We are a consumer camera brand and plan a small ducted quadcopter drone that starts from the user's palm and films its owner. A contract manufacturer will build it. Owners often lose such aircraft, so each one carries its own tracker.

1. Volume is 500,000 a year. Factory cost, packed and with the tracker, is to be at most 90 US dollars.
2. Ready to carry, it is at most 175 mm wide, 150 mm long and 70 mm high. Take-off mass is at most 200 g, of which the tracker may take 40 g.
3. It flies for 0.28 h (about 17 minutes) on a charge without the tracker, at a mean draw of 35 W.
4. It starts from and lands on an open palm. Neither that palm nor a hand that grips the rim may touch a turning propeller.
5. The camera looks level and straight down, and goes from one to the other within 1.5 s. The picture stays steady. The lens is protected in a pocket.
6. A rotor mount takes a 14 N knock from below, and its guard 14 N from above. The battery stays in at three times the force of a 20 g stop. The power button takes a 30 N thumb.
7. The battery is changed by hand, without tools, and can't go in back to front. It also charges in the aircraft by USB-C.
8. The tracker reports over the mobile network even when the aircraft's battery is flat or gone. It charges on our dock, which has four contacts in a row, 2.54 mm apart.
9. Flight modes can be chosen without a phone. A 2 N press on the mode button must not tip the aircraft on a table, with or without the tracker.
10. It flies outdoors, in dry air from 0 to 40 °C.
11. The owner can replace a propeller or a guard with one small screwdriver.

# The design

### What the brief asks of the rotors and the battery

With the tracker I plan for 182 g, or 1.79 N of weight. The tracker sits behind the middle and puts the centre of mass about 4 mm aft, so a rear rotor hovers at an estimated 0.52 N and a front one at 0.41 N. In all that is 4 % more than the weight, to allow for the struts' drag. At nearly 30,000 rpm I expect 0.66 N from each, 2.6 N in all: 1.5 times the weight.

Flight takes 35 W x 0.28 h = 9.8 Wh. Two cells of 3.65 V and 1,435 mAh hold 10.5 Wh. A single-cell pack would halve the voltage and double the 12 A peak to 24 A. The six battery blades carry 7 A each, so three a pole would stop at 21 A. Two cells in series need only two a pole.

### Where the body goes between four ducts

The propellers are 50.8 mm across in throats of 53.2 mm. The rotor axes stand 62 mm apart along the aircraft and 90 mm across it. A 62 mm square would be narrower, but leaves only 8.8 mm between throats. The body is about 35 mm wide and would cover some 13 mm of each duct. At 90 mm it fits between them.

Propellers of about 59 mm would just fit the size limit and cut the ideal hover power by about 14 %, since power falls with the root of disc area. They would use up the whole width, with longer struts and larger guards. Even a new, warm battery falls about 9 % short of the flight time without them, but the cold calls for larger cells in any case, and these are the simpler answer to both, so I keep 50.8 mm.

Open propellers would be lighter, but a hand on the rim would meet the blades. Each duct is therefore a closed tube made by two shells, with a guard over each side pair. The aircraft lands on the battery's sole and two feet, and the blades turn more than 20 mm above them.

### Motors on thin struts

Each propeller sits directly on a 1103 outrunner of 8,000 rpm a volt, whose 1.5 mm shaft runs in two ball bearings. A rear rotor needs about 3.9 mN m in hover, against 4 rated. Full speed takes 5, against a 7 peak, so it is for short bursts only.

Three struts carry each motor seat, two of 3.2 x 2.3 mm and a wider one with a channel for the motor leads. If they share a 14 N knock and both ends hold, each sees 4.7 N x 20 mm / 2 = 47 N mm. Over a section modulus of 1.66 mm³ that is 28 MPa. The wide strut is weaker, since its leads come up through a slot near the motor: the two webs beside the slot have only about 0.84 mm³ and see over 50 MPa. That would be at or past yield in damp PA6. The frame's glass-filled nylon bears about 150 MPa even when damp, though perhaps only half of that where two flows meet in the mould. A yielding duct wall raises both figures, so this needs a test.

Struts, deck and the ducts' lower halves are one moulding, which saves four motor mounts and their screws. The price is vibration. I estimate that the motors would rock at 200 to 220 Hz in conditioned PA6, but at 335 to 370 Hz when it is dry. Hover lies at 350 to 430 Hz. For the brief's dry air the frame is therefore of PA6/6T, a partly aromatic nylon, with 30 % glass, which adds 5 g. It keeps about 10 GPa dry or damp, against 3 for dry PA6, so the motors should rock near 1.8 x 335 = 600 Hz, above the 500 Hz of full speed; this has to be measured, dry and damp.

The upper shell stays of PA6 to save mass. Between damp and dry air it can grow or shrink by about 0.5 mm on each side, more than the frame does. That pulls at its screws and may bow the airframe, so the seam needs a test in dry air.

The propellers are of PA6-GF30, because plain nylon would untwist under load. The guards are of the same material. One guard moulding serves both sides, turned round.

### One tilt axis instead of three

A fixed camera can't do the job: its 117.6° lens sees less than 59° below level, and the brief wants 90°. A three-axis gimbal adds two motors, two arms and their mass. The cost limit decides for one driven axis, with roll and yaw steadied electronically.

A flat motor drives the camera directly, since gear backlash would show in the picture. The camera weighs about 5 g. Even 2 mm out of balance it needs 0.1 mN m, against 1 rated. At 100° a second, level to straight down takes 0.9 s. An MR74 bearing carries the other side, and the camera lead passes through its hollow pivot, where it only twists.

The yoke stands on four silicone dampers. The motion sensor has its own foam mount with a brass weight, which bounces near 135 Hz. Foam stiffness scatters, and at the stiff end the mount isolates much less, so the foam's specification must limit its stiffness. A smoked polycarbonate cover slides over the camera for the pocket.

### A battery that slides, latches and stands on the table

The pack slides in from the rear on six ledges. Its lid has ears 34.2 mm across at the rear end. The guide walls are 32.6 mm apart, so the pack can't go in back to front.

The latch is a moulded beam, 9 mm wide and 1.4 mm thick. In the frame's stiff nylon a 2 mm beam would need about 30 N of thumb; this one needs about 10 N. Three times a 20 g stop of the 45 g pack is 27 N, only 2.1 MPa of tension. The pull acts about 1.9 mm below the beam's middle, which adds about 17 MPa of bending and lifts the barb by some 0.4 mm of its 1.2 mm hold. It should hold, but this needs a pull test.

The mode button lies 38.9 mm ahead of the middle, and the pack begins only 19 mm ahead. A 2 N press would tip a 147 g aircraft over that edge. Two feet under the chin move the edge to 26.5 mm. The press then gives 2 x 12.4 = 25 N mm, against 1.44 N x 28.5 mm = 41 N mm of weight.

### Buttons that spare their switches

Each cap presses its switch through a rubber pad. After 0.75 mm two legs land on the circuit board and take the rest: 15 N on about 3 mm² at the power button's tapered legs, or 5 MPa. Screws stand beside the mode button's legs, and ribs of the frame end right beside the power button's.

### A tracker with no wire to the aircraft

A tracker fed by the aircraft would die with its battery. This one has its own 1,000 mAh cell, board and case. A rubber saddle bonds it to the back between the two buttons, with its contacts upward for the dock. An orange silicone sleeve takes knocks and shows in grass.

### Heat without a fan

Processor and motor drivers lead their heat through gel to an aluminium plate with ten folded fins. The rear rotors draw air past them through ten slots in their ducts' lips. I estimate a rise of 30 K at 5 W in flight. On the ground no air moves, so long idling in the sun is a weak spot. The firmware must shut the processor off when it gets too hot, at a temperature still to be worked out.

### Processes at 500,000 a year

Rigid plastics are injection moulded. Airframe walls are 0.75 mm, and most parts draw straight up and down; the yoke and the camera cover need side cores. Shaped silicone and rubber parts are compression moulded. Shield, heat plate and brass weight are stamped, and foams and flat rubber pads die-cut. Motors, bearings, cells, cameras and connectors are bought.

### Putting it together and keeping it running

Motors go onto the lower frame first, then the motion sensor, the gimbal and the chin with its sensors. The main board follows, and its battery plug drops into a well that keeps insertion forces off the solder. Then come heat plate, motor leads and plugs. The upper shell arrives with panel and buttons fitted. Its cables have loops, so it can lie open beside the frame, and fourteen screws close it from below. Propellers, guards, battery, cover and tracker come last.

For service a guard unclips, and two screws release a propeller.

### Check against the brief

1. Cost: not costed; before release, quotes for parts, assembly and packing must add up to at most 90 dollars. The single tilt axis, the one-piece frame and the shared guard serve it.
2. Size: met, at 157 x 135 x 62 mm. Mass: not shown yet, since the about 182 g, with 35 g for the tracker, are a plan only 9 % under the limit; a sample must be weighed. The changes still to come must stay within the 18 g left, which is to be checked.
3. Flight time: missed by the sum. At 35 W the 10.5 Wh of a new, warm pack would last 0.30 h, with only 7 % in reserve. But full thrust of 2.64 N takes 12 A x 7.3 V = 88 W, so the 1.5 N that carry 147 g take about 88 x (1.5/2.64)^1.5 = 38 W, and the electronics some 3 W more. At 41 W the pack lasts 0.26 h; the draw itself is to be tested. An aged or cold pack will fall further short. At 0 °C the target is thus missed too, so the pack needs larger, heavier cells, sized by the measured draw and a cold discharge test. With the tracker, the rotors' power rises to about (182/147)^1.5 = 1.4 times as much, so expect about 11 minutes.
4. Hands: met for a flat palm, and for a hand on the outside of the rim. Missed for a grip whose fingertips curl in under the duct or between the guard's bars: they can reach a blade. Each duct needs a grille below and the guard closer bars, with gaps proved by a test finger; both cost thrust.
5. Camera: travel and speed met, at 120° each way and 0.9 s; lens covered. Steadiness is to be tested.
6. Knocks, battery latch and thumb: to be tested, first of all the wide struts at their lead slots, which see over 50 MPa of the about 150 that the frame's nylon bears.
7. Battery change and USB-C: met, but for the latch, whose force under the thumb, about 10 N by the sum, is to be tested.
8. Tracker: own supply and contact pitch met; radio reach to be tested, once the mobile module and its antenna are chosen, which aren't in the model yet. It is bonded on, so the whole aircraft goes to the dock.
9. Mode button: met, 25 against 41 N mm without the tracker, and still only 30 for a press on the button's front edge. The tracker only adds to the margin.
10. Temperature: to be tested at both ends, and in dry air. There the motors should rock near 600 Hz, clear of hover at 350 to 430 Hz, but the seam to the PA6 shell is a weak spot. At 40 °C the rear motors hover close to their rated torque.
11. Repair: to be tested. Two screws hold a propeller, but the guard comes off first, and its four flat hooks must be levered out with the screwdriver.

### What comes next

The model that follows has neither the larger cells nor the grilles and closer guard bars, and all of them hold up its release. They add mass or cost thrust, while the rear motors have only 3 % of their rated torque in hand with the tracker, or 5 g of lift. That will hardly do, so stronger motors are needed too, and the model still has the 1103s; thrust and hover torque must be measured before motors and cells are chosen for the resulting draw.

design.py (build123d, millimetres) builds the pieces and their assembly, and ends with product, the parts list, where each made piece names the folder of its shop programs. Its other words: bodies: what moves as one, the first standing still; joins: how the copies of a body hold; joints: a tree, each at 0 in the pose drawn; after: joints that move first; holds_by: the pair that keeps a setting, or hand, or load; stops: copies that meet at the end of a range; cables: drawn only; order: each copy with the way it comes from, and how far; show: about six seconds of the product at work; comes_out: pulls right out; in_place: wound, tied or threaded where it sits; limbs: a latch, tab or flap that bends as part of its piece; yearly: how many are made in a year; spec: the ratings, loads, sizes and flows of such a product; drives: what moves each axis; tools: tool points with their payload; balances: it walks, flies, swims or balances. Part 1 of 3:

FILE: design.py
"""Palm-launched ducted camera quadcopter with a cellular tracker on its back. Nose toward -y."""
import math
from functools import cache

from build123d import *


# ---- Airframe
WALL = 0.75
DRAFT, SHUT_OFF = 1, 4  # of walls; of the mould's faces where steel closes on steel
ROTOR_X, ROTOR_Y = 45, 31
SEAM = 31  # where upper shell and lower frame meet
THROAT, CREST, LIP, DUCT = 26.6, 30.5, 4.2, 32.3  # duct: inner radius, radius and height of the lip's crest, outer radius
KEEL = 24.5  # underside of the ducts
# The lip where it climbs onto the body: angle about the rotor, radius and height of the crest, outer radius
COLLAR = [(105, CREST, LIP, DUCT), (120, CREST, LIP, DUCT), (135, 30.8, 4.4, 33.4), (150, 31, 5.4, 36), (165, 30.9, 7, 37), (180, 31.2, 8.6, 37.4),
          (195, 34.6, 10.2, 39.6), (210, 42.5, 11.2, 46), (225, 47, 11.3, 50), (240, 39.4, 7.6, 43.4), (255, 32.6, 4.7, 36.6), (270, 31, LIP, 34.6),
          (285, 31.6, LIP, 34.6), (300, 30.9, LIP, 32.9), (315, CREST, LIP, DUCT), (330, CREST, LIP, DUCT)]
# The back: y, height, half width between the creases, slope of the shoulders
SPINE = [(-67, 38, 11.9, 1.6), (-63, 43, 12.2, 1.7), (-57, 46.4, 12.5, 1.7), (-48, 48.1, 12.7, 1.7), (-34, 48.5, 12.8, 1.7), (-17, 47.9, 12.9, 1.6),
         (0, 46.6, 12.8, 1.45), (16, 44.9, 12.3, 1.25), (32, 42.8, 11.7, 1.08), (46, 40.6, 11, 0.92), (61, 37.7, 10.1, 0.72)]
CROWN, BLEND = 0.6, 2.5  # rise of the back between its creases; radius where the ducts run into the body
NOSE, TAIL, SIDE = -65.2, 59, 17.3
OUTLINE = [(10, 57.4), (SIDE, 52.7), (SIDE, -44), (15.7, -62), (12, NOSE)]
NOTCH_W, NOTCH_Y, NOTCH_R = 23.6, -47, 2.5
DECK, SKIRT, GUIDE_END = 20, 16.5, 44  # ceiling of the battery bay, lower edge and rear end of its guide walls
BULKHEAD_Y, BULKHEAD_TOP = -44.5, 24
JAW = [(-46.5, 20.3), (-57, 22.6), (-66, 28.6)]  # underside of the nose
STRUT = [(4, 16.2), (17.3, 17.9), (28.2, 27)]  # radius and height of the struts' arc; the ring lies on its middle point
STRUT_W, STRUT_H, LEAD_STRUT_W, LEAD_STRUT_H, LEAD_WAY = 3.2, 2.3, 4.8, 2.8, 2.7
STRUT_ANGLES, LEAD_ANGLE = (0, 120), 240
RING_W, RING_H = 1.7, 3.8  # an upright oval that bears a knock
SEAT_D, SEAT_Z, SEAT_T = 13.6, 17.2, 1
TAB_ANGLES = (112, 43, -35)  # tabs that line up the two halves of each duct
BODY_SCREWS = [(50, 0), (19.2, 47.8), (19.2, -47.8)]
DUCT_SCREW_R, DUCT_SCREW_ANGLES = 29.8, (12, 75)  # they close the outer part of each duct into one tube
SHELL_GRIP = 1.2
BOSS_D, PILOT_D, CLEAR_D, HEAD_ROOM, SELF_TAP_L = 3.2, 1.1, 1.6, 3.1, 4  # for 1.4 thread-forming screws
BOARD_HOLE_D = 1.9  # in boards and sheet, which don't shrink and swell with the bosses
VENTS = [(s * x, t * 9.5) for s in (1, -1) for t in (1, -1) for x in (19, 21.2, 23.4)]
AIR_SLOT_W, AIR_SLOT_H, AIR_SLOT_ANGLES = 4.4, 2.2, range(160, 209, 12)  # the rear rotors draw the cooling air out here

# ---- Guards
GUARD_R, GUARD_RIM, GUARD_RING, BAR_W, BAR_T = 33.7, 1.3, 18.6, 1.8, 2.2
GUARD_TOP, GUARD_FOOT, WAIST_R = 42.2, 32.6, 4.5
SPOKES = [((-3.2, 1.2), 121), ((2.1, 0.8), 49.5), ((2.1, -0.6), -62), ((-3.6, 0), -90)]  # a point on each, and its heading
HUB_FILLETS = (4.6, 2.6, 2.7, 4)
HOOK_ANGLES, HOOK_W, HOOK_H, BARB = (98, -20), 5, 1.5, 0.8  # the barbs catch under the upper shell's rim
BARB_PLAY = 0.2  # room past each barb, so that it clicks in whatever the mouldings scatter
WAIST_FOOT_D, WAIST_FOOT_Z = 1.5, 35.35  # the inboard end of the waist bar stands on the saddle

# ---- Rotor drives: 1103 outrunners, 9 teeth and 12 magnets
MOTOR_D, MOTOR_H, MOTOR_BASE, MOTOR_PCD = 14, 9.2, 1.6, 6.6
STATOR_D, STATOR_Z, STATOR_H, TEETH, MAGNETS, TUBE_D, SHAFT_D = 11, 3.2, 3, 9, 12, 5, 1.5
MOTOR_BEARING_D, MOTOR_BEARING_H, MOTOR_BEARINGS = 4, 1.2, (0.7, 5.2)
MOTOR_HOLES = (60, 180, 300)
SCREW_D, SCREW_L, SCREW_HEAD = 1.4, 2.5, 2.5
PROP_D, HUB_D, HUB_H, HUB_FLOOR, PROP_PCD = 50.8, 9.4, 4, 1.1, 5.5
# Blade: radius, leading and trailing edge across, their heights, thickness. The heights give a pitch of 50.8 over the outer part
BLADE = [(3, 1.8, -2.2, 2.5, 0.9, 1.1), (6, 2.7, -5, 3, -0.3, 1), (8.5, 3.4, -7.2, 3.5, -1.8, 1), (12, 3.8, -8, 3.8, -3.2, 1),
         (16, 3.8, -7, 3.7, -1.8, 0.95), (20.5, 3.6, -5.2, 3.5, 0, 0.9), (25.6, 3.2, -3.6, 3.4, 1.2, 0.9)]
CAMBER, TRAILING_EDGE = 0.07, 0.3
# Aerofoil: share of the chord from the nose, share of the thickness. It stays full far aft, so that the mould fills
AEROFOIL = [(0.02, 0.48), (0.09, 0.82), (0.3, 1), (0.6, 0.98), (0.8, 0.92), (0.93, 0.76)]
# Rotors: name, side in x and y, hand (1 turns anticlockwise from above), angle of the first blade
ROTORS = [("front left", 1, -1, -1, 15), ("front right", -1, -1, 1, 29), ("rear right", -1, 1, -1, 42), ("rear left", 1, 1, 1, 28)]

# ---- Panel and buttons
PANEL_W, PANEL_L, PANEL_R, PANEL_Y = 20.6, 26.8, 2.6, -29.3
PLAY = 0.15
MODE_BUTTON = (10, 4.8, -38.9, 45.6)  # width, length, y, underside of its collar
POWER_BUTTON = (10, 5.9, 49, 37)
BUTTON_R, BUTTON_TRAVEL = 1.6, 0.25
LEVEL_Y, LEVEL_PITCH = -19.7, 2.45
LEVEL_LIGHTS = [(-1.9 + k * LEVEL_PITCH, LEVEL_Y) for k in range(4)]
STATUS_LIGHT = (-4.9, LEVEL_Y)
MODE_LIGHTS = [(x, y) for y in (-25.7, -31.4) for x in (-5.6, 0, 5.6)]
LIGHT_SKIN = 0.6  # the lights shine through the closed panel where it is thinned to this
MASK_W, MASK_L, MASK_Y = 16.4, 16, -25.8
PANEL_GATE, PIP_D, PIP_Z, PIP_ROOM_D = (2.8, -28.55), 1.3, 46.5, 2.1  # the panel is gated on a pip, which stands in a hole of the mask between four lights
PANEL_BOARD = (28, 26, -29)  # width, length, y
PANEL_BOARD_Z, PANEL_BOARD_T, THIN_BOARD = 41.6, 1.2, 0.8
PANEL_BOARD_TOP = PANEL_BOARD_Z + PANEL_BOARD_T
SWITCH_SCREWS = [(s * 7.7, MODE_BUTTON[2]) for s in (1, -1)]  # they take the thumb's force, right beside the button's legs
LIGHT_SCREWS = [(s * 12.1, -20) for s in (1, -1)]
PANEL_SCREWS = SWITCH_SCREWS + LIGHT_SCREWS
SWITCH_W, SWITCH_L, SWITCH_H, SWITCH_BODY, PLUNGER_D = 4.2, 2.8, 1.9, 1.4, 1.6  # KMR2
POST_D, BUTTON_PAD_W, BUTTON_PAD_T, BUTTON_PAD_GAP = 2.1, 3, 1.5, 1.4  # solid rubber of 50 Shore A takes up the tolerances between post and switch
LEG_W, LEG_L, BUTTON_STOP = 1.2, 3, 0.75

# ---- Gimbal
TILT_Y, TILT_Z, TILT_RANGE = -55, 36.5, 120
CAMERA_W, CAMERA_H, CAMERA_R = 18.4, 15.4, 3.4
CAMERA_FRONT = [(0, CAMERA_W, CAMERA_H), (4, 18, 14.9), (7.2, 16.6, 13.4)]  # distance from the tilt axis, width, height
CAMERA_BACK = [(0, CAMERA_W, CAMERA_H), (2.2, 18.2, 15.1), (4.5, 17.9, 14.3), (8, 16.4, 10)]
BEZEL_W, BEZEL_H, BEZEL_T, LENS_D = 12, 10.6, 0.9, 7.4
CAMERA_PINS = [(-3.9, 6.3), (3.9, -6.3)]
HOLDER_W, HOLDER_RIB_X = 9.4, 2.6  # four ribs take the module's square holder, and keep the horizon level
FINS, FIN_PITCH = 6, 2.3
FIN_FIELD_W, FIN_FIELD_H, FIN_FIELD_Z, FIN_FIELD_FRONT, FIN_FIELD_R = 13.8, 8.4, 3.1, 4.4, 0.9
FIN_SEAM_W, FIN_SEAM_DEPTH = 0.35, 0.15  # the seam round the fins
ARM_X, ARM_T, ARM_R = 10.2, 1, 5.6
TILT_ROTOR_D, TILT_ROTOR_X, TILT_ROTOR_H, TILT_BASE_D, TILT_PCD = 10.6, 5.4, 3, 9.6, 6
TILT_LEAD_Y, TILT_LEAD_Z, TILT_LEAD_W = -47, 40, 3  # where the tilt motor's flat lead lies in an open notch of the arm, and its width
PIVOT_D, PIVOT_BORE, PIVOT_BEARING_D, PIVOT_BEARING_W, PIVOT_BEARING_X = 4, 2, 7, 2, -8.4  # bearing MR74
PIVOT_FLANGE_D, PIVOT_FLANGE_T, PIVOT_L, PIVOT_LEAD, PIVOT_SLOT, PIVOT_PRESS = 6, 0.7, 5, 0.3, 1, 0.08
GLUE_PLAY = 0.12  # on the diameter of a bonded seat
STOP_R, STOP_W, STOP_Y = 5.2, 1, 3.4  # the rib meets the yoke just past the range
YOKE_Y, YOKE_Z, YOKE_T, YOKE_END = -43.9, 24.8, 1, -28
YOKE_GAP_W, YOKE_GAP_L, PIVOT_ROOM = 15.8, 14, 1.2  # the foot's opening round the inertial unit; free round the pivot pin's flange
DAMPERS = [(x, y) for x in (10.5, -10.5) for y in (-39.2, -31.2)]
DAMPER_NECK, DAMPER_D, DAMPER_TAIL_D, DAMPER_TAIL_L = 2.6, 4.4, 1.4, 3.5  # each barb is pulled through its hole by a tail
# Cover: y, half width, bottom, top
COVER = [(-45.3, 11.68, 21.8, 48.5), (-50, 11.62, 22, 48.4), (-55, 11.55, 22.4, 48.2), (-61, 11.4, 24.4, 46.9), (-65.5, 10.9, 27.6, 44.8), (-70, 7.6, 31.6, 40.8)]
COVER_NOSE, COVER_BOW = -69.8, 50
COVER_T, COVER_R, HOOD_Y, ARM_ROOM = 1.05, 3.2, NOTCH_Y + PLAY, 0.8  # the hood's rear edge stops on the upper shell
TONGUE_X, TONGUE_Z, TONGUE_L = 7.8, 46.8, 1.5  # two ribs of the hood run on under the upper shell
CRADLE_W, CRADLE_Z = 9, 4.6  # two ribs in the nose hold the camera level by its bezel
RAIL_X, RAIL_Z, RAIL_T, RAIL_PLAY, CHEEK_FACE, CATCH_Y = 10.8, 25.8, 0.9, 0.1, 11.9, -48.4  # the cheeks' rails, and the edge behind which the nubs catch
NUB, NUB_Z, NUB_H, NUB_HOLD, NUB_LEAD = 0.7, 28.2, 2, 55, 28  # past the cheek; angles of the holding face and the lead-in
NUB_Y = CATCH_Y + NUB / math.tan(math.radians(NUB_HOLD))
FINGER_ROOT, FINGER_BEND = -58.5, 4.5

# ---- Boards, cooling and sensors
BOARD_Z, BOARD_T, BOARD_W, BOARD_FRONT, BOARD_BACK = 28.4, 1, 30, -27.4, 57.1
BOARD_TOP = BOARD_Z + BOARD_T
CHIN_SCREWS = [(8.8, -24), (-8.8, -24)]
BOARD_SCREWS = [*CHIN_SCREWS, (-10.5, 49)]
BOARD_PIN = (10.5, 49)
RIB_T, BUTTON_RIB_X = 0.8, 5.8
MOTOR_PAD_X, MOTOR_PADS = 13.3, (5, 7.2, 9.4)
DRIVER_X, DRIVER_W, DRIVER_L, DRIVER_H = 6.4, 7, 5, 0.9
DRIVERS = [(sx * DRIVER_X, sy * MOTOR_PADS[1]) for _, sx, sy, *_ in ROTORS]
# Press-on sockets on the main board, and the coaxial ones, all on top: two for the film antennas and one for the satellite antenna
SOCKETS = {"camera": (-11, -19), "sensors": (11, -19), "panel": (5.2, -15.6), "inertial": (-3.3, -24.6), "tilt": (3.3, -24.6)}
COAX_SOCKETS = [(12.7, 39.5), (12.7, 44.6), (-12, 43.5)]
SPEAKER_SOCKET, PANEL_SOCKET, SENSOR_SOCKET, IMU_SOCKET = (-9.5, 14), (-9, -24), (-3.4, -32.8), (0, 2.6)
SOCKET_H, COAX_H = 0.8, 1.45
USB_W, USB_H, USB_L, USB_MOUTH = 8.94, 3.26, 7.35, 58.6  # USB Type-C receptacle
USB_Z = BOARD_Z - USB_H / 2
CHIP_Y, CHIP_W, CHIP_H = 27, 11, 1.1
SHIELD_W, SHIELD_H, SHIELD_T, SHIELD_GAP, SHIELD_HOLE, SHIELD_HOLE_D = 20, 2.2, 0.2, 3, 7.2, 1.5
GEL_HOLE_D = 3  # once the shield is soldered, gel is injected here onto the processor
SHIELD_FLAT, SHIELD_WALL = SHIELD_W - 4 * SHIELD_T, SHIELD_W - 2.4
PASTE_T = 0.3  # takes up the tolerances between shield and spreader
SPREADER_Z = BOARD_TOP + SHIELD_H + PASTE_T
SPREADER_W, SPREADER_FRONT, SPREADER_BACK, SPREADER_T, SPREADER_FIN, EAR_W, FIN_FRONT, FIN_BACK = 22, -13, 39, 0.5, 3.5, 6, 6, 21
EARS = [(10.8, 0), (12.6, CHIP_Y)]  # between the drivers and beside the processor, screws clamp spreader, spacer and board to a post of the frame
SPREADER_SCREWS = [(s * x, y) for x, y in EARS for s in (1, -1)]
SPACER_D, SPREADER_SCREW_L = 3.2, 7
BOARD_POSTS = [*BOARD_SCREWS, BOARD_PIN, *SPREADER_SCREWS]
SINK_Y, SINK_L, SINK_H, SINK_T, SINK_PITCH, SINK_FINS = 3, 32, 7, 0.2, 2, 10  # folded fins on the spreader, along the cooling air's way
IMU_Y, IMU_W, IMU_L = -36, 13, 10  # on the deck behind the camera, where the cool air comes in
IMU_FOAM, IMU_WEIGHT_T = 3, 2  # 2.5 g on four foam cubes of 0.15 MPa bounce at 135 Hz, and pass a sixth of the rotors' shaking
IMU_FEET = [(s * (IMU_W - IMU_FOAM - 1) / 2, IMU_Y + t * (IMU_L - IMU_FOAM - 1) / 2) for s in (1, -1) for t in (1, -1)]
IMU_Z = DECK + WALL + IMU_FOAM + IMU_WEIGHT_T
CHIN_LEAD_Y = -29.4  # the deck's hole for the leads from the chin
GNSS_Y, GNSS_L, GNSS_W = 41.9, 20, 5.5  # under the skin of the back, behind the tracker and far from the motors' leads
SPEAKER_W, SPEAKER_L, SPEAKER_H, SPEAKER_DOWN = 15, 6, 2.5, 4.6  # and how far down the chin's sloping front it lies
GRILLE_SLOTS, GRILLE_PITCH, GRILLE_Y, GRILLE_L = 5, 2.6, -39.4, 2.8
ANTENNA_L, ANTENNA_W, ANTENNA_T = 13, 4, 0.3
ANTENNA_Y, ANTENNA_Z = 39.5, 23  # one stands on each wall of the tail
CHIN_Z, CHIN_FRONT, CHIN_BACK, CHIN_SOLE_W, FOOT_D = 7.5, -43.1, -19.4, 31, 5  # its front lies at 45 degrees, just outside the camera's view straight down
WINDOW_Y, WINDOW_W, WINDOW_L, WINDOW_T, WINDOW_FLANGE = -29.8, 7.8, 5.4, 1.05, 0.6
DOWN_CAMERA_X, DOWN_LENS_D, RANGER_X = -3.4, 4, 4
RANGER_W, RANGER_L, RANGER_H, RANGER_EYES = 4.4, 2.4, 1, 2.9  # VL53L4CX, and how far apart its emitter and receiver lie
RANGER_GAP, GASKET_T, GASKET_HOLE_D, GASKET_PRESS = 0.85, 1.1, 1.5, 0.06  # a squeezed black gasket parts the two from the sensor's face to its pane
SENSOR_BOARD, SENSOR_Z, SENSOR_SCREWS = (26.4, 9, -31.2), CHIN_Z + WINDOW_T + RANGER_GAP + RANGER_H, [(10.6, -30), (-10.6, -30)]

# ---- Battery
PACK_W, PACK_FRONT, PACK_BACK, PACK_H, PACK_WALL, PACK_FLANGE = 30, -19, 49, 18.85, 0.95, 32.1
PACK_EARS = 34.2  # across the lid's rear end: put in back to front, it stops at the guide walls
PACK_EAR_W, PACK_EAR_DROP = 1.95, 0.4  # the ears lie low, so that the deck bears on the lid over the case's walls and not on them
BAY_W, LEDGE_X, LEDGE_L, LEDGES, LEDGE_RAMP_L, LEDGE_RAMP_H = 32.6, 15.15, 10, (-10, 14, 38), 4, 1.6
LEDGE_WINDOW_W, LEDGE_WINDOW_L = 1.4, 10.8  # in the deck over each ledge, wide enough for the mould's tapered core
LATCH_W, LATCH_T, LATCH_ROOT, LATCH_TIP, LATCH_BARB, LATCH_BEND = 9, 1.4, 32, 57, 1.4, 5.5
LATCH_RIB_T, LATCH_RIB_SPAN, LATCH_RIB_TOP = 0.8, 12, 26  # a frame of ribs on the deck takes the latch's root
THUMB_W, THUMB_TOP = 12, 23  # the tail's rim is cut away behind the latch
CELL_W, CELL_L, CELL_T, CELL_Y = 27, 53, 8, 20.4  # 1.9 over the cells stays free for swelling
CELL_FOAM, THERMISTOR_L, THERMISTOR_PADS = 1.5, 6, (-1, 1)  # foam is squeezed between the cells and the case at both ends
DIVIDER_Y, DIVIDER_T, DIVIDER_TOP, DIVIDER_RIB_TOP = -7.95, 1.1, 17, 9.5  # a ribbed wall stops the cells short of their board
PACK_INSIDE_R = 0.5  # at the roots of that wall, its ribs and the bosses
TAB_WAY, TAB_WINDOW_H, TAB_WINDOW_Z = 4.6, 3, 3.45  # each tab has a window of its own in the front pad, this far from its middle
PACK_BOARD, PACK_BOARD_Z, PACK_SCREWS = (27, 9, -13.2), 11.7, [(10.6, -13.2), (-10.6, -13.2)]
TAB_X, TAB_Y = 7, -10.4  # where the cells' tabs are welded on
THERMISTOR_END = TAB_X - TAB_WAY / 2  # its leads leave by a tab's window
PLUG_W, PLUG_Y, PLUG_L, BLADES, BLADE_PITCH, BLADE_Z, BLADE_H, BLADE_L = 11, -21.7, 5, 6, 1.6, 15.2, 3, 4.6
BLADE_T, BLADE_LEAD, ANCHOR_X, ANCHOR_Y = 0.4, 0.3, 6.1, -22.1  # the socket's slots have funnels; two legs anchor the plug in the board
PLUG_PLAY, PLUG_WELL_T, PLUG_WELL_TOP, BLADE_WAY = 0.08, 1.1, 25, 8.9  # a well on the deck takes the plug's push and pull; its rear wall is open for the blades

# ---- Tracker
TRACKER_W, TRACKER_L, TRACKER_H, TRACKER_R = 37, 56, 12.9, 2.8
TRACKER_Y, TRACKER_Z, TRACKER_LEAN = 10.6, 46.9, 6.2
TRACKER_WALL, TRACKER_SEAM, TRACKER_FACE, TRACKER_ROUND = 1.2, 6, 12.1, 4.5
TRACKER_INSIDE_R = TRACKER_WALL / 2  # where the walls meet floor and ceiling
PLATEAU_W, PLATEAU_L = 8.7, 18
CONTACT_X, CONTACT_Y, CONTACT_PITCH, CONTACT_D = -14.4, 19.2, 2.54, 1.4
CONTACT_W, CONTACT_L = 2.6, 10.6  # the strip is sealed into the lid, flush with its face
RELIEF_W, RELIEF_L, RELIEF_Y, RELIEF_DEPTH, RELIEF_WEB, RELIEF_SPLIT, RELIEF_BOWS = 6.2, 11, -1.5, 0.4, 0.9, -3.2, (11, 7)  # on the fields' floor
RELIEF_SLOPE = 35
TRACKER_BOARD, TRACKER_PINS = (33.6, 50, 0), [(13, 15), (-13, -19)]
TRACKER_CELL, TRACKER_CELL_Y = (34, 40, 6.2), -5  # it leaves the rear end free of metal for the antenna
TRACKER_LEADS = [(x, -23.6) for x in (-7, -2, 3)]  # plus, thermistor, minus
SLEEVE_T, SLEEVE_H, SLEEVE_LIP, SLEEVE_STRETCH = 0.9, 10.4, 2.5, 0.6
PAD_W, PAD_L, PAD_T = 16, 26, 1  # foam tape between the tracker's cell and board
SADDLE_W, SADDLE_L, SADDLE_RIM = 22, 40, 5.5
TRACKER_BOARD_Z = TRACKER_WALL + TRACKER_CELL[2] + PAD_T

UP, DOWN = (0, 0, 1), (0, 0, -1)
FOOT = (Align.CENTER, Align.CENTER, Align.MIN)


def level(z):
    return Plane.XY.offset(z)


def across(y):
    """The plane at y, with x and z as its axes."""
    return Plane.XZ.offset(-y)


def polar(radius, angle):
    return radius * math.cos(math.radians(angle)), radius * math.sin(math.radians(angle))


DUCT_SCREWS = [(ROTOR_X + x, s * (ROTOR_Y + y)) for s in (1, -1) for angle in DUCT_SCREW_ANGLES for x, y in [polar(DUCT_SCREW_R, angle)]]
SHELL_SCREWS = [(s * x, y) for s in (1, -1) for x, y in BODY_SCREWS + DUCT_SCREWS]


def radial(angle):
    """The upright plane through the rear left rotor's axis, with radius and z as its axes."""
    c, s = polar(1, angle)
    return Plane((ROTOR_X, ROTOR_Y, 0), (c, s, 0), (s, -c, 0))


def fourfold(shape):
    pair = [shape, shape.mirror(Plane.XZ)]
    return pair + [s.mirror(Plane.YZ) for s in pair]


def between(rows, parts):
    """The rows with smooth steps between them, so that a loft doesn't bulge."""
    rates = [[(v - u) / (b[0] - a[0]) for u, v in zip(a, b)] for a, b in zip(rows, rows[1:])]
    slopes = [rates[0], *([2 * p * q / (p + q) if p * q > 0 else 0 for p, q in zip(a, b)] for a, b in zip(rates, rates[1:])), rates[-1]]
    return [[(1 + 2 * t) * (1 - t) ** 2 * u + t * t * (3 - 2 * t) * v + (b[0] - a[0]) * t * (1 - t) * ((1 - t) * m - t * n) for u, v, m, n in zip(a, b, p, q)]
            for a, b, p, q in zip(rows, rows[1:], slopes, slopes[1:]) for t in (k / parts for k in range(parts))] + [rows[-1]]


def pads(width, length, radius, places, z0, z1, taper=DRAFT):
    """Rounded blocks, or round posts if length is None, that narrow from z0 toward z1."""
    with BuildPart() as part:
        with BuildSketch(level(z0)):
            with Locations(*places):
                Circle(width / 2) if length is None else RectangleRounded(width, length, radius) if radius else Rectangle(width, length)
        extrude(amount=z1 - z0, taper=taper)
    return part.part


def posts(diameter, places, z0, z1, taper=DRAFT):
    return pads(diameter, None, 0, places, z0, z1, taper)


# ---- The skin

def lip_section(crest, high, outer, wall):
    a, b, z0, z1 = THROAT + wall, outer - wall, SEAM - 0.4 - wall / 2, SEAM + high - wall * 1.06
    h = z1 - z0
    return Wire([Edge.make_bezier((a, z0), (a + 0.03 * h, z0 + 0.55 * h), (crest - 0.55 * (crest - a), z1), (crest, z1)),
                 Edge.make_bezier((crest, z1), (crest + 0.7 * (b - crest), z1), (b - 0.04 * h, z0 + 0.7 * h), (b, z0)), Edge.make_line((b, z0), (a, z0))])


def belly_curve(outer, wall):
    b, z0, z1, keel = outer - wall, SEAM + 0.4 + wall / 2, KEEL + wall, outer - 4
    return Edge.make_bezier((keel, z1), (keel + 1.7 - wall * 0.8, z1), (b - 0.1, z0 - 3.4), (b, z0))


def belly_section(crest, high, outer, wall):
    belly = belly_curve(outer, wall)
    top, foot = (THROAT + wall, (belly @ 1).Y), (THROAT + wall + (0.08 if wall else -0.08), KEEL + wall)
    return Wire([Edge.make_line(top, foot), Edge.make_line(foot, belly @ 0), belly, Edge.make_line(belly @ 1, top)])


@cache
def ducts(section, wall):
    """The upper or lower half of all four ducts with the saddles between them; with a wall, the room inside."""
    with BuildPart() as wing:
        loft([Face(radial(angle) * section(*sizes, wall)) for angle, *sizes in between(COLLAR, 3)])
        revolve(Face(radial(COLLAR[-1][0]) * section(CREST, LIP, DUCT, wall)), Axis((ROTOR_X, ROTOR_Y, 0), UP), 360 + COLLAR[0][0] - COLLAR[-1][0])
        split(bisect_by=Plane.XZ, keep=Keep.BOTTOM)
        mirror(about=Plane.XZ)
    return [wing.part, wing.part.mirror(Plane.YZ)]


def roof_section(y, top, flat, steep, wall, slope):
    k, soft = math.hypot(1, slope), 0.6
    x, z, low = flat - wall * (math.hypot(k, steep) - k) / steep, top - CROWN - wall * k, SEAM - 3 - wall
    start, end, foot = (x - soft, z + soft / 10), (x + soft / 2, z - soft / 2 * steep), (x + (z - low) / steep, low)
    at = lambda p, s: (s * p[0], y, p[1])
    edges = [Edge.make_three_point_arc(at(start, -1), (0, y, z + CROWN), at(start, 1)), Edge.make_line(at(foot, 1), at(foot, -1))]
    for s in (1, -1):
        edges += [Edge.make_bezier(at(start, s), at((x, z), s), at(end, s)), Edge.make_line(at(end, s), at(foot, s))]
    return Wire(edges)


@cache
def roof(wall):
    """All that lies a wall's thickness under the back and the shoulders."""
    near = [(SPINE[max(k - 1, 0)], SPINE[min(k + 1, len(SPINE) - 1)]) for k in range(len(SPINE))]
    return Solid.make_loft([roof_section(*row, wall, (b[1] - a[1]) / (b[0] - a[0])) for row, (a, b) in zip(SPINE, near)])


def plan(inset):
    """The body's outline at the seam."""
    with BuildSketch() as outline:
        with BuildLine():
            Polyline(*OUTLINE, *[(-x, y) for x, y in OUTLINE[::-1]])
            ThreePointArc((-OUTLINE[0][0], OUTLINE[0][1]), (0, TAIL), OUTLINE[0])
        make_face()
        fillet(outline.vertices(), 3)
        offset(amount=-inset, kind=Kind.INTERSECTION)
    return outline.sketch


def notch(wall, back, radius, way):
    """The camera's notch, opening away from the seam; with a wall, what the room inside must leave free."""
    length = 30
    return pads(NOTCH_W + 2 * wall, length, radius + wall, [(0, back + wall - length / 2)], SEAM - way * 2, SEAM + way * 20, -0.6)


def upper_hull(wall):
    lean, under = 3, 0.3 + wall / 2
    with BuildPart() as hull:
        extrude(Pos(0, 0, SEAM - under) * plan(wall - under * math.tan(math.radians(lean))), 20, UP, taper=lean)
        add(roof(wall), mode=Mode.INTERSECT)
        sides = [f for f in hull.faces() if abs(f.normal_at().Z) < 0.1]
        fillet([e for e in hull.edges() if e.center().Z > SEAM and sum(e in f.edges() for f in sides) == 1], 1.5 - wall)
        add([wing.split(level(SEAM - under)) for wing in ducts(lip_section, wall)])
        if not wall:
            fillet([e for e in hull.edges(Select.NEW) if e.center().Z > SEAM], BLEND)
    return hull.part


def lower_hull(wall):
    over = 0.6 + wall
    with BuildPart() as hull:
        extrude(Pos(0, 0, SEAM + over) * plan(wall - over * math.tan(math.radians(DRAFT))), SEAM + over - (DECK + wall if wall else SKIRT), DOWN, taper=DRAFT)
        with BuildSketch(Plane.YZ):
            with BuildLine():
                jaw = ThreePointArc(*[(y + 0.3 * wall, z + 1.1 * wall) for y, z in JAW])
                Polyline(jaw @ 0, (CHIN_FRONT + 0.3 * wall, SKIRT + 1.1 * wall), (CHIN_FRONT + 1, SKIRT - 2), (NOSE - 5, SKIRT - 2), jaw @ 1)
            make_face()
        extrude(amount=SIDE + 1, both=True, mode=Mode.SUBTRACT)
        add(ducts(belly_section, wall))
    return hull.part


# ---- Airframe

def button_hole(button, grow, z0, z1, taper):
    width, length, y, _ = button
    return pads(width + 2 * grow, length + 2 * grow, BUTTON_R + grow, [(0, y)], z0, z1, taper)


def panel_block(grow):
    return pads(PANEL_W + 2 * grow, PANEL_L + 2 * grow, PANEL_R + grow, [(0, PANEL_Y)], PANEL_BOARD_Z, 50, 0)


def yoke_room(grow):
    """What the yoke, its pivot, the tilt motor's screws and the cover's tongues need of the notch's walls."""
    front, back, low, high = TILT_Y - PIVOT_FLANGE_D / 2 - PIVOT_ROOM - grow, NOTCH_Y + 3.5, TILT_Z + 6 + grow, TILT_Z + 8.2 + grow
    with BuildPart() as room:
        with BuildSketch(Plane.YZ):
            Polygon((front - 0.3, SEAM - 1), (front, TILT_Z + 2), (front + 1.7, low), (NOTCH_Y - NOTCH_R - 2 - grow, low), (NOTCH_Y - NOTCH_R - grow, high),
                    (back, high), (back, SEAM - 1), align=None)
        extrude(amount=NOTCH_W / 2 + WALL + 0.7, both=True)
        add(pads(2 * (TONGUE_X + grow) + COVER_T + 0.5, 4, 0, [(0, NOTCH_Y + 1)], low, TONGUE_Z + RAIL_PLAY + grow))
    return room.part


def air_slots(grow):
    """Slots in the inboard lips of the rear ducts, where the rotors suck hardest."""
    slot = pads(4, AIR_SLOT_W + 0.2 + 2 * grow, 0, [(THROAT + 1.2, 0)], SEAM - 1, SEAM + AIR_SLOT_H + grow, 3)
    left = [Pos(ROTOR_X, ROTOR_Y) * Rot(0, 0, angle) * slot for angle in AIR_SLOT_ANGLES]
    return left + [s.mirror(Plane.YZ) for s in left]


def usb_opening():
    """The opening round the USB socket, mostly in the frame, with its top in the shell's tongue."""
    with BuildPart() as opening:
        with BuildSketch(across(TAIL - 2)):
            with Locations((0, USB_Z)):
                SlotOverall(USB_W + 0.4, USB_H + 0.4)
        extrude(amount=-4)
    return opening.part


def make_upper_shell():
    with BuildPart() as tab:
        add(pads(DUCT - THROAT + 1, 0.75, 0, [((DUCT + THROAT) / 2, 0)], SEAM - 1, SEAM + LIP, -0.5))
    with BuildPart() as tongue:
        with BuildSketch(Plane.XZ):
            with Locations(((THROAT + DUCT) / 2 - 0.02, SEAM)):
                Trapezoid(DUCT - THROAT - 2 * WALL - 0.2, 1.5, 78, rotation=180, align=(Align.CENTER, Align.MIN))
        extrude(amount=0.35, both=True)
    with BuildPart() as usb_tongue:
        with BuildSketch(level(SEAM)):
            add(plan(0.05))
            add(plan(WALL), mode=Mode.SUBTRACT)
            with Locations((0, TAIL)):
                Rectangle(USB_W + 0.25, 4, mode=Mode.INTERSECT)
        extrude(amount=USB_Z + 1 - SEAM)
        add(usb_opening(), mode=Mode.SUBTRACT)
    round_duct = lambda part: [s for a in TAB_ANGLES for s in fourfold(Pos(ROTOR_X, ROTOR_Y) * Rot(0, 0, a) * part)]
    with BuildPart() as inner:  # ledge under the panel, button collars and bosses
        add(panel_block(0.1 + WALL))
        add(roof(2 * WALL), mode=Mode.SUBTRACT)
        for button in (MODE_BUTTON, POWER_BUTTON):
            add(button_hole(button, PLAY + WALL, button[3], 50, -DRAFT))
        add(pads(BOSS_D + 3, BOSS_D, 1.5, [(x + math.copysign(1.5, x), y) for x, y in LIGHT_SCREWS], PANEL_BOARD_TOP, 50, -DRAFT))
        add(posts(BOSS_D, SWITCH_SCREWS, PANEL_BOARD_TOP, 50, -DRAFT))
        add(pads(2 * SWITCH_SCREWS[0][0], BOSS_D - 0.4, 0, [(0, MODE_BUTTON[2])], MODE_BUTTON[3], 50, -DRAFT))  # ties them to the collar
        add(posts(BOSS_D, SHELL_SCREWS, SEAM - 2, SEAM + 8, -DRAFT))
    with BuildPart() as room:
        add(upper_hull(WALL))
        add([notch(WALL + 0.05, NOTCH_Y, NOTCH_R, 1), inner.part, *round_duct(tab.part)], mode=Mode.SUBTRACT)
    with BuildPart() as openings:
        add(panel_block(0.1))
        add(roof(WALL), mode=Mode.SUBTRACT)
        add(notch(0, NOTCH_Y, NOTCH_R, 1))
        add(pads(MASK_W + 0.3, MASK_L + 0.3, 1.15, [(0, MASK_Y)], PANEL_BOARD_Z, 50, 0))
        for button in (MODE_BUTTON, POWER_BUTTON):
            add(button_hole(button, PLAY, button[3] - 1, 50, -0.5))
        add(yoke_room(0))
        add(posts(PILOT_D, SHELL_SCREWS, SEAM - 1, SEAM + 3.3, 0))
        add(posts(PILOT_D, PANEL_SCREWS, PANEL_BOARD_Z, PANEL_BOARD_Z + SELF_TAP_L + 0.5, 0))
    with BuildPart() as shell:
        add(upper_hull(0))
        add(room.part, mode=Mode.SUBTRACT)
        split(bisect_by=level(SEAM))
        add([openings.part, *air_slots(0)], mode=Mode.SUBTRACT)
        add([usb_tongue.part, *round_duct(tongue.part)])
    return shell.part


def strut_arc():
    return Edge.make_three_point_arc(*STRUT)


def motor_mount():
    """Struts, ring and motor seat of the rear left duct."""
    arc, centre = strut_arc(), [(ROTOR_X, ROTOR_Y)]
    with BuildPart() as mount:
        for angle, width, height in [*((a, STRUT_W, STRUT_H) for a in STRUT_ANGLES), (LEAD_ANGLE, LEAD_STRUT_W, LEAD_STRUT_H)]:
            path = radial(angle) * arc
            with BuildSketch(Plane(path @ 0, radial(angle).z_dir, path % 0)):
                Ellipse(width / 2, height / 2)
            sweep(path=path)
        with BuildSketch(radial(LEAD_ANGLE - 180)):
            with Locations(STRUT[1]):
                Ellipse(RING_H / 2, RING_W / 2, rotation=90)
        revolve(axis=Axis((ROTOR_X, ROTOR_Y, 0), UP))
        add(posts(SEAT_D, centre, SEAT_Z, SEAT_Z - 2.6, 0))
        add(posts(SEAT_D - 2 * WALL - 0.2, centre, SEAT_Z - SEAT_T, SEAT_Z - 4, -DRAFT), mode=Mode.SUBTRACT)
        add(posts(SEAT_D + 0.6, centre, SEAT_Z, SEAT_Z + 2, -30), mode=Mode.SUBTRACT)
        with Locations((ROTOR_X, ROTOR_Y, SEAT_Z)):
            Cylinder(1.7, 6, mode=Mode.SUBTRACT)
            with Locations(*[polar(MOTOR_PCD / 2, LEAD_ANGLE + a) for a in MOTOR_HOLES]):
                Cylinder(CLEAR_D / 2, 6, mode=Mode.SUBTRACT)
    return mount.part


def lead_way():
    """The channel under the wide strut, with a slot up to the motor and one up into the saddle."""
    ceiling, start = strut_arc().moved(Pos(0, -0.1)), SEAT_D / 2 + 0.6
    with BuildPart() as way:
        with BuildSketch(radial(LEAD_ANGLE)):
            with BuildLine():
                add(ceiling)
                Polyline(ceiling @ 0, (STRUT[0][0], 10), (STRUT[2][0], 10), ceiling @ 1)
            make_face()
            with Locations((start, KEEL + 0.3)):
                Rectangle(30, 20, align=(Align.MIN, Align.MAX), mode=Mode.INTERSECT)
            with Locations((start, 10)):
                Rectangle(5.4, 10, align=Align.MIN)
            with Locations((THROAT + WALL + 0.2, 10)):
                Rectangle(3.6, KEEL + 2 - 10, align=Align.MIN)
        extrude(amount=LEAD_WAY / 2, both=True)
    return way.part


def hook_pockets(grow):
    """Notches in the ducts' outer walls, for the guards' barbs."""
    pocket = pads(2 + 2 * grow, HOOK_W + 0.4 + 2 * grow, 0, [(DUCT - 0.3, 0)], SEAM - HOOK_H - 0.2 - grow, SEAM + 1, -3)
    return [s for a in HOOK_ANGLES for s in fourfold(Pos(ROTOR_X, ROTOR_Y) * Rot(0, 0, a) * pocket)]


def rail_outline(play, rear):
    """A cheek's rail from the side, with a pointed nose; with play, the cover's slot for it."""
    half = lambda y: RAIL_T / 2 + play + (y - FINGER_ROOT) * math.tan(math.radians(0.6))
    steps = [(FINGER_ROOT, half(FINGER_ROOT))] if play else [(FINGER_ROOT + 0.4, 0.3), (FINGER_ROOT + 1, half(FINGER_ROOT + 1))]
    return [(y, RAIL_Z + s * h) for s in (1, -1) for y, h in [*steps, (rear, half(rear))][::-s]]


def over_rails(width):
    """The room over the cover's rails, whose walls lean outward; the mould shuts along its front."""
    with BuildPart() as room:
        for z in (RAIL_Z, SEAM + 1):
            side, front = ((z - RAIL_Z) * math.tan(math.radians(angle)) for angle in (0.6, SHUT_OFF))
            with BuildSketch(level(z)):
                with Locations((0, CATCH_Y + 0.75 + side)):
                    Rectangle(width + 2 * side, CATCH_Y - FINGER_ROOT + 0.5 + side + front, align=(Align.CENTER, Align.MAX))
        loft(ruled=True)
    return room.part


def thumb_room(grow):
    return pads(THUMB_W + 2 * grow, 4 + 2 * grow, 0, [(0, LATCH_TIP + 2.1)], DECK - 1, THUMB_TOP + grow, SHUT_OFF)


def plug_way():
    """The room in the well that holds the battery plug, with a lead-in, and the way down for its blades."""
    width, length, place = PLUG_W + 2 * PLUG_PLAY, PLUG_L + 2 * PLUG_PLAY, [(0, PLUG_Y)]
    with BuildPart() as way:
        add(pads(width, length, 0.3, place, DECK - 0.1, PLUG_WELL_TOP + 1, -0.5))
        add(pads(width, length, 0.3, place, PLUG_WELL_TOP - 0.8, PLUG_WELL_TOP + 0.2, -25))
        add(pads(BLADE_WAY, PLUG_L + BLADE_L - 0.4, 0.3, [(0, PLUG_Y + BLADE_L / 2 + 0.5)], DECK - 0.1, PLUG_WELL_TOP + 1, -0.5))
    return way.part

def make_lower_frame():
    with BuildPart() as rails:
        with BuildSketch(Plane.YZ.offset(RAIL_X)):
            Polygon(*rail_outline(0, CATCH_Y - 0.1), align=None)
        extrude(amount=CHEEK_FACE + 0.3 - RAIL_X)
        mirror(about=Plane.YZ)
    with BuildPart() as ledges:  # they carry the battery's flange, and lead it in from below and from the sides
        with BuildSketch(level(SKIRT)):
            with Locations(*[(BAY_W / 2 + 0.3, y) for y in LEDGES]):
                Trapezoid(LEDGE_L, BAY_W / 2 + 0.3 - LEDGE_X, 45, 90, rotation=90, align=(Align.CENTER, Align.MIN))
            mirror(about=Plane.YZ)
        extrude(amount=PACK_H - SKIRT)
        with BuildSketch(Plane.YZ):
            with Locations(*[(y + LEDGE_L / 2, PACK_H) for y in LEDGES]):
                Polygon((-LEDGE_RAMP_L, 0), (0, -LEDGE_RAMP_H), (0, 0), align=None)
        extrude(amount=SIDE, both=True, mode=Mode.SUBTRACT)
    with BuildPart() as inner:  # bosses and posts
        add(posts(HEAD_ROOM + 2 * WALL, SHELL_SCREWS, SEAM + 2, KEEL - 1, -DRAFT))
        web = pads(DUCT - THROAT + 2, HEAD_ROOM, 0, [(DUCT_SCREW_R, 0)], SEAM + 2, KEEL - 1, -DRAFT)  # ties a duct's boss to both walls
        add([s for a in DUCT_SCREW_ANGLES for s in fourfold(Pos(ROTOR_X, ROTOR_Y) * Rot(0, 0, a) * web)])
        add(posts(BOSS_D, BOARD_POSTS, BOARD_Z, DECK, -DRAFT))
        for x, y in (*EARS, BOARD_PIN):
            add(pads(SIDE - x, RIB_T, 0, [(s * (SIDE + x) / 2, y) for s in (1, -1)], KEEL, DECK, -0.6))
        add(pads(BOARD_PIN[0] - BUTTON_RIB_X, RIB_T, 0, [(s * (BOARD_PIN[0] + BUTTON_RIB_X) / 2, POWER_BUTTON[2]) for s in (1, -1)], BOARD_Z, DECK, -0.6))
        add(pads(PLUG_W + 2 * PLUG_WELL_T, PLUG_L + 2 * PLUG_WELL_T + 0.6, 0.6, [(0, PLUG_Y + 0.3)], PLUG_WELL_TOP, DECK, -0.6))
        add(pads(2 * CHIN_SCREWS[0][0], 2 * RIB_T, 0, [(0, CHIN_SCREWS[0][1] + 0.3)], PLUG_WELL_TOP, DECK, -0.6))  # ties the plug's well to the front posts
        add(posts(CLEAR_D - 0.1, [BOARD_PIN], BOARD_Z, BOARD_TOP + 0.4, 3))
        add(pads(LATCH_W - 0.6, PACK_BACK - LATCH_ROOT + 6, 1, [(0, (PACK_BACK + LATCH_ROOT) / 2)], DECK + LATCH_T, DECK, -3))
        with BuildSketch(level(LATCH_RIB_TOP)):
            with Locations((0, LATCH_ROOT - 1 - LATCH_RIB_SPAN / 2)):
                with GridLocations(1, LATCH_RIB_SPAN, 1, 2):
                    Rectangle(2 * SIDE + 1, LATCH_RIB_T)
                with GridLocations(LATCH_W - 3, 1, 2, 1):
                    Rectangle(LATCH_RIB_T, LATCH_RIB_SPAN)
        extrude(amount=DECK - LATCH_RIB_TOP, taper=-0.6)
    with BuildPart() as room:
        add(lower_hull(WALL))
        add([notch(WALL + 0.25, BULKHEAD_Y, 1, -1), inner.part], mode=Mode.SUBTRACT)
    with BuildPart() as bay:
        add(pads(BAY_W, 120, 0, [(0, CHIN_FRONT + 1 + 60)], SKIRT - 1, DECK))
        add(pads(2 * SIDE + 1, 20, 0, [(0, GUIDE_END + 10)], SKIRT - 1, DECK))
        add([posts(BOSS_D, CHIN_SCREWS, SKIRT, DECK + 1, -DRAFT), ledges.part], mode=Mode.SUBTRACT)
        add(pads(PACK_FLANGE / 3, 1, 0, [(s * (BAY_W / 2 - 1), PACK_FRONT - 0.5) for s in (1, -1)], SKIRT + 1, DECK + 1, 0), mode=Mode.SUBTRACT)  # the battery's front stops
        with BuildSketch(Plane.YZ):  # the latch's barb, which is its thumb pad too
            Polygon((PACK_BACK + PLAY, DECK + 1), (PACK_BACK + PLAY, DECK - LATCH_BARB), (LATCH_TIP - 3, DECK - LATCH_BARB), (LATCH_TIP, DECK), (LATCH_TIP, DECK + 1), align=None)
        extrude(amount=LATCH_W / 2, both=True, mode=Mode.SUBTRACT)
    with BuildPart() as openings:
        add([notch(0, BULKHEAD_Y, 1, -1), over_rails(2 * CHEEK_FACE), thumb_room(0), plug_way()])
        add(pads(NOTCH_W + 2 * WALL + 1, 2 * (BULKHEAD_Y - CATCH_Y), 0, [(0, BULKHEAD_Y)], BULKHEAD_TOP, SEAM + 3, -0.6))  # its front edges catch the cover
        add([usb_opening(), pads(USB_W + 0.4, 4, 0, [(0, TAIL)], USB_Z, SEAM + 1, -DRAFT)])
        with BuildSketch(level(DECK - 1.1)):
            with Locations(*[(s * (BAY_W / 2 - 0.05 - LEDGE_WINDOW_W / 2), y) for s in (1, -1) for y in LEDGES]):
                Rectangle(LEDGE_WINDOW_W, LEDGE_WINDOW_L)
            with Locations(*DAMPERS):
                Circle(DAMPER_NECK / 2)
            with Locations((0, CHIN_LEAD_Y)):
                RectangleRounded(8, 3, 1)
            with Locations((0, LATCH_ROOT)):
                Rectangle(LATCH_W + 2, LATCH_TIP + 0.7 - LATCH_ROOT, align=(Align.CENTER, Align.MIN))
                Rectangle(LATCH_W, LATCH_TIP - LATCH_ROOT, align=(Align.CENTER, Align.MIN), mode=Mode.SUBTRACT)
        extrude(amount=WALL + 1.3)
        add(pads(1.2, 5, 0.5, VENTS, KEEL - 1, KEEL + 2, 0))
        add(posts(HEAD_ROOM, SHELL_SCREWS, SEAM - SHELL_GRIP, KEEL - 1, -0.5))
        add(posts(CLEAR_D, SHELL_SCREWS, SEAM + 1, KEEL, 0))
        add(posts(PILOT_D, BOARD_SCREWS + SPREADER_SCREWS, BOARD_Z + 1, BOARD_Z - 3.6, 0))
        add(posts(PILOT_D, CHIN_SCREWS, SKIRT - 1, SKIRT + 3.4, 0))
    with BuildPart() as frame:
        add([lower_hull(0), *fourfold(motor_mount())])
        add(room.part, mode=Mode.SUBTRACT)
        split(bisect_by=level(SEAM), keep=Keep.BOTTOM)
        add(bay.part, mode=Mode.SUBTRACT)
        add([openings.part, *fourfold(lead_way()), *hook_pockets(0)], mode=Mode.SUBTRACT)
        add(rails.part)
    return frame.part


def chin_front(z, depth):
    """The y and z of a point that lies that far behind the chin's front."""
    return CHIN_FRONT + SKIRT - z + depth, z


def chin_hull(wall):
    with BuildPart() as hull:
        for z, width, back in ((CHIN_Z + wall, CHIN_SOLE_W, CHIN_BACK - 0.3 - wall), (SKIRT, 2 * SIDE - 0.6, CHIN_BACK - wall)):
            front, _ = chin_front(z, wall * math.sqrt(2))
            with BuildSketch(level(z)):
                with Locations((0, (front + back) / 2)):
                    RectangleRounded(width - 2 * wall, back - front, 2.6 - wall)
        loft()
        fillet(hull.faces().sort_by(Axis.Z)[0].edges(), 2.2 - wall)
    return hull.part


def make_chin():
    pilot = SENSOR_Z + THIN_BOARD - SELF_TAP_L - 0.5
    with BuildPart() as chin:
        add(chin_hull(0))
        add(chin_hull(WALL), mode=Mode.SUBTRACT)
        add(posts(HEAD_ROOM + 2 * WALL, CHIN_SCREWS, SKIRT, CHIN_Z + 0.4, -0.6))
        add(posts(FOOT_D, CHIN_SCREWS, 0, CHIN_Z + 0.4, -2))  # the screw wells run on as feet, level with the battery's sole
        add([posts(BOSS_D, SENSOR_SCREWS, z, CHIN_Z + 0.4, -DRAFT) for z in (SENSOR_Z, pilot - WALL)])
        add(posts(HEAD_ROOM, CHIN_SCREWS, SKIRT - SHELL_GRIP, -1, -0.6), mode=Mode.SUBTRACT)
        add(posts(CLEAR_D, CHIN_SCREWS, SKIRT + 1, CHIN_Z, 0), mode=Mode.SUBTRACT)
        add(posts(PILOT_D, SENSOR_SCREWS, SENSOR_Z + 1, pilot, 0), mode=Mode.SUBTRACT)
        add(pads(WINDOW_W + 0.2, WINDOW_L + 0.2, 1.5, [(RANGER_X, WINDOW_Y)], CHIN_Z - 1, CHIN_Z + 2, 0), mode=Mode.SUBTRACT)
        add(posts(DOWN_LENS_D + 0.4, [(DOWN_CAMERA_X, WINDOW_Y)], CHIN_Z - 1, CHIN_Z + 2, 0), mode=Mode.SUBTRACT)
        add(pads(PLUG_W + 0.4, 3, 0, [(0, CHIN_BACK)], PACK_BOARD_Z + 0.3, SKIRT + 1, -DRAFT), mode=Mode.SUBTRACT)
        with BuildSketch(level(CHIN_Z)):  # the speaker's grille
            with Locations((0, GRILLE_Y)):
                with GridLocations(GRILLE_PITCH, 1, GRILLE_SLOTS, 1):
                    Rectangle(GRILLE_PITCH / 2, GRILLE_L)
        extrude(amount=SKIRT - CHIN_Z, mode=Mode.SUBTRACT)
        with BuildSketch(*[Plane.YZ.offset(s * (SPEAKER_W + WALL + 0.2) / 2) for s in (1, -1)]):  # ribs that centre the speaker
            Polygon(chin_front(SKIRT - 1.5, WALL / 2), chin_front(SKIRT - 1.5, 3.7), chin_front(SKIRT - 5, WALL / 2), align=None)
        extrude(amount=WALL / 2, both=True)
    return chin.part


def make_sensor_window():  # a cup that takes the range sensor's gasket
    with BuildPart() as window:
        add(pads(WINDOW_W + 2 * WINDOW_FLANGE, WINDOW_L + 2 * WINDOW_FLANGE, 2, [(0, 0)], WALL, WALL + WINDOW_T))
        add(pads(WINDOW_W, WINDOW_L, 1.4, [(0, 0)], WALL, 0, 3))
        add(pads(WINDOW_W - 2 * WINDOW_T, WINDOW_L - 2 * WINDOW_T, 0.35, [(0, 0)], WINDOW_T, 3, -DRAFT), mode=Mode.SUBTRACT)
    return window.part


def make_sensor_gasket():  # it sticks in the window's cup
    with BuildPart() as gasket:
        with BuildSketch():
            RectangleRounded(WINDOW_W - 2 * WINDOW_T + GASKET_PRESS, WINDOW_L - 2 * WINDOW_T + GASKET_PRESS, 0.5)
            with GridLocations(RANGER_EYES, 1, 2, 1):
                Circle(GASKET_HOLE_D / 2, mode=Mode.SUBTRACT)
        extrude(amount=GASKET_T)
    return gasket.part


# ---- Guard, about the middle of its two rotors

def guard_height(x, y):
    """Two domes with a shallow saddle between them."""
    ridge = 14
    along = abs(y) - ROTOR_Y if abs(y) > ridge else (ridge * ridge + y * y) / (2 * ridge) - ROTOR_Y
    square = x * x + along * along
    return GUARD_TOP - square / 400 - (square / 620) ** 2


def guard_dome(drop):
    """All that lies that far under the guard's top."""
    reach, sections = GUARD_R + 2, []
    for y in range(-66, 67, 3):
        points = [(reach * k / 5, y, guard_height(reach * k / 5, y) - drop) for k in range(-5, 6)]
        top = Edge.make_spline(points, parameters=list(range(11)))
        sections.append(Wire([top, *Wire.make_polygon([points[-1], (reach, y, 10), (-reach, y, 10), points[0]], close=False).edges()]))
    return Solid.make_loft(sections)


def guard_outline(inset):
    with BuildSketch() as outline:
        with Locations((0, ROTOR_Y), (0, -ROTOR_Y)):
            Circle(GUARD_R - inset)
        fillet(outline.vertices().filter_by(lambda v: abs(v.Y) < 1 and v.X > 0), WAIST_R + inset)
    return outline.sketch


def beside(spoke, gap):
    """The half plane that begins a gap to the left (or, if negative, to the right) of a spoke."""
    (x, y), heading = spoke
    return Pos(x, y + ROTOR_Y) * Rot(0, 0, heading) * Pos(0, gap + math.copysign(100, gap)) * Face.make_rect(200, 200)


def guard_window(first, second, hub_fillet, ring_side):
    """The opening between two spokes, inside (-1) or outside (1) the ring."""
    half = BAR_W / 2
    with BuildSketch() as window:
        add(beside(first, -half))
        add(beside(second, half), mode=Mode.INTERSECT)
        with Locations((0, ROTOR_Y)):
            Circle(GUARD_RING + ring_side * half, mode=Mode.SUBTRACT if ring_side > 0 else Mode.INTERSECT)
        if ring_side < 0:
            fillet(window.vertices().sort_by_distance((0, ROTOR_Y, 0))[0], hub_fillet)
        elif second is SPOKES[-1]:
            with Locations((0, half)):
                Rectangle(200, 100, align=(Align.CENTER, Align.MIN), mode=Mode.INTERSECT)
            fillet(window.vertices().sort_by(Axis.X)[-1], 2.3)
        elif first is not SPOKES[-1]:
            add(guard_outline(GUARD_RIM), mode=Mode.INTERSECT)
            split(bisect_by=Plane.XZ, keep=Keep.BOTTOM)
        fillet([v for v in window.vertices() if corner(window.face(), v) and abs(v.X) < GUARD_R and abs(v.Y - ROTOR_Y) < GUARD_R], 1.3 if ring_side < 0 else 1.6 if second in SPOKES[2:] else 2.4)
    return window.sketch


def guard_plan():
    with BuildSketch() as bars:
        add(guard_outline(0))
        split(bisect_by=Plane.XZ, keep=Keep.BOTTOM)
        for first, second, hub_fillet in zip(SPOKES, SPOKES[1:] + SPOKES[:1], HUB_FILLETS):
            for ring_side in (-1, 1):
                add(guard_window(first, second, hub_fillet, ring_side), mode=Mode.SUBTRACT)
        mirror(about=Plane.XZ)
        fillet([v for v in bars.vertices() if corner(bars.face(), v)], 0.7)
    return bars.sketch


def corner(face, vertex):
    """Whether the face's edges meet at an angle there."""
    ways = [e % (0 if (e @ 0 - Vector(vertex)).length < 1e-4 else 1) for e in face.edges() if min((e @ t - Vector(vertex)).length for t in (0, 1)) < 1e-4]
    return len(ways) == 2 and ways[0].cross(ways[1]).length > 0.1


def round_guard(angles):
    return [Pos(0, s * ROTOR_Y) * Rot(0, 0, s * a) for s in (1, -1) for a in angles]


def make_guard():
    inner, waist = GUARD_R - GUARD_RIM, (SPOKES[-1][0][0], 0)
    with BuildPart() as under:
        add(guard_dome(BAR_T))
        extrude(guard_outline(GUARD_RIM), GUARD_TOP, UP, mode=Mode.INTERSECT)
    with BuildPart() as hook:
        with BuildSketch(Plane.XZ):
            Polygon((inner, GUARD_FOOT + 0.5), (inner, SEAM - BARB_PLAY), (DUCT - BARB, SEAM - BARB_PLAY), (DUCT - BARB, SEAM - 0.5), (inner + 0.1, SEAM - HOOK_H),
                    (GUARD_R - 0.45, SEAM - HOOK_H), (GUARD_R - 0.35, GUARD_FOOT + 0.5), align=None)
        revolve(axis=Axis.Z, revolution_arc=math.degrees(HOOK_W / inner))
    rests = [(x + u, s * (y + v + ROTOR_Y)) for (x, y), heading in SPOKES[:3] for s in (1, -1)
             for u, v in [polar(CREST - x * math.cos(math.radians(heading)) - y * math.sin(math.radians(heading)), heading)]]
    with BuildPart() as guard:
        extrude(Pos(0, 0, GUARD_FOOT) * guard_plan(), GUARD_TOP, UP)
        add(guard_dome(0), mode=Mode.INTERSECT)
        fillet(max(guard.faces(), key=lambda f: f.area * (f.geom_type == GeomType.BSPLINE)).edges(), 0.5)
        add(under.part, mode=Mode.SUBTRACT)
        add([posts(1.2, [foot], SEAM + LIP, guard_height(*foot) - BAR_T / 2, 0) for foot in rests])  # feet on the duct's crest
        add(posts(WAIST_FOOT_D, [waist], WAIST_FOOT_Z, guard_height(*waist) - BAR_T / 2, -DRAFT))
        add([place * Rot(0, 0, -math.degrees(HOOK_W / inner) / 2) * hook.part for place in round_guard(HOOK_ANGLES)])
    return guard.part


# ---- Rotor drives

def camber_point(radius, lead, trail, z_lead, z_trail, share, lift=0):
    """The point at that share of the chord from the nose, and that far over the camber line."""
    return radius, lead + (trail - lead) * share, z_lead + (z_trail - z_lead) * share + 4 * CAMBER * (lead - trail) * share * (1 - share) + lift


def blade_section(*row):
    """A cambered aerofoil with a round nose and a thin trailing edge."""
    *place, thick = row
    _, lead, trail, z_lead, z_trail = place
    half = math.hypot(1, (z_lead - z_trail) / (lead - trail)) / 2
    stations = [(share, part * thick) for share, part in AEROFOIL] + [(1, TRAILING_EDGE)]
    top, bottom = ([camber_point(*place, share, s * half * t) for share, t in stations] for s in (1, -1))
    steps = [math.sqrt(share) for share, _ in stations]
    skin = Edge.make_spline([*bottom[::-1], camber_point(*place, 0), *top], parameters=[*(-t for t in steps[::-1]), 0, *steps])
    return Face(Wire([skin, Edge.make_line(top[-1], bottom[-1])]))


def make_propeller_ccw():
    with BuildPart() as blade:
        loft([blade_section(*row) for row in between(BLADE, 2)])
        Cylinder(PROP_D / 2, 20, rotation=(0, 0, 180), mode=Mode.INTERSECT)
    with BuildPart() as propeller:
        add(posts(HUB_D, [(0, 0)], 0, HUB_H))
        fillet(propeller.edges().sort_by(Axis.Z)[-1], 1.2)
        with PolarLocations(0, 3):
            add(blade.part)
        add(posts(SHAFT_D + 0.04, [(0, 0)], -1, HUB_H + 1, 0), mode=Mode.SUBTRACT)
        screws = [(0, s * PROP_PCD / 2) for s in (1, -1)]
        add(posts(SCREW_D + 0.1, screws, -1, HUB_H, 0), mode=Mode.SUBTRACT)
        add(posts(SCREW_HEAD + 0.2, screws, HUB_FLOOR, HUB_H + 1, -0.5), mode=Mode.SUBTRACT)
    return propeller.part


def make_propeller_cw():
    with BuildPart() as propeller:
        add(mirror(make_propeller_ccw(), Plane.XZ, mode=Mode.PRIVATE))
    return propeller.part
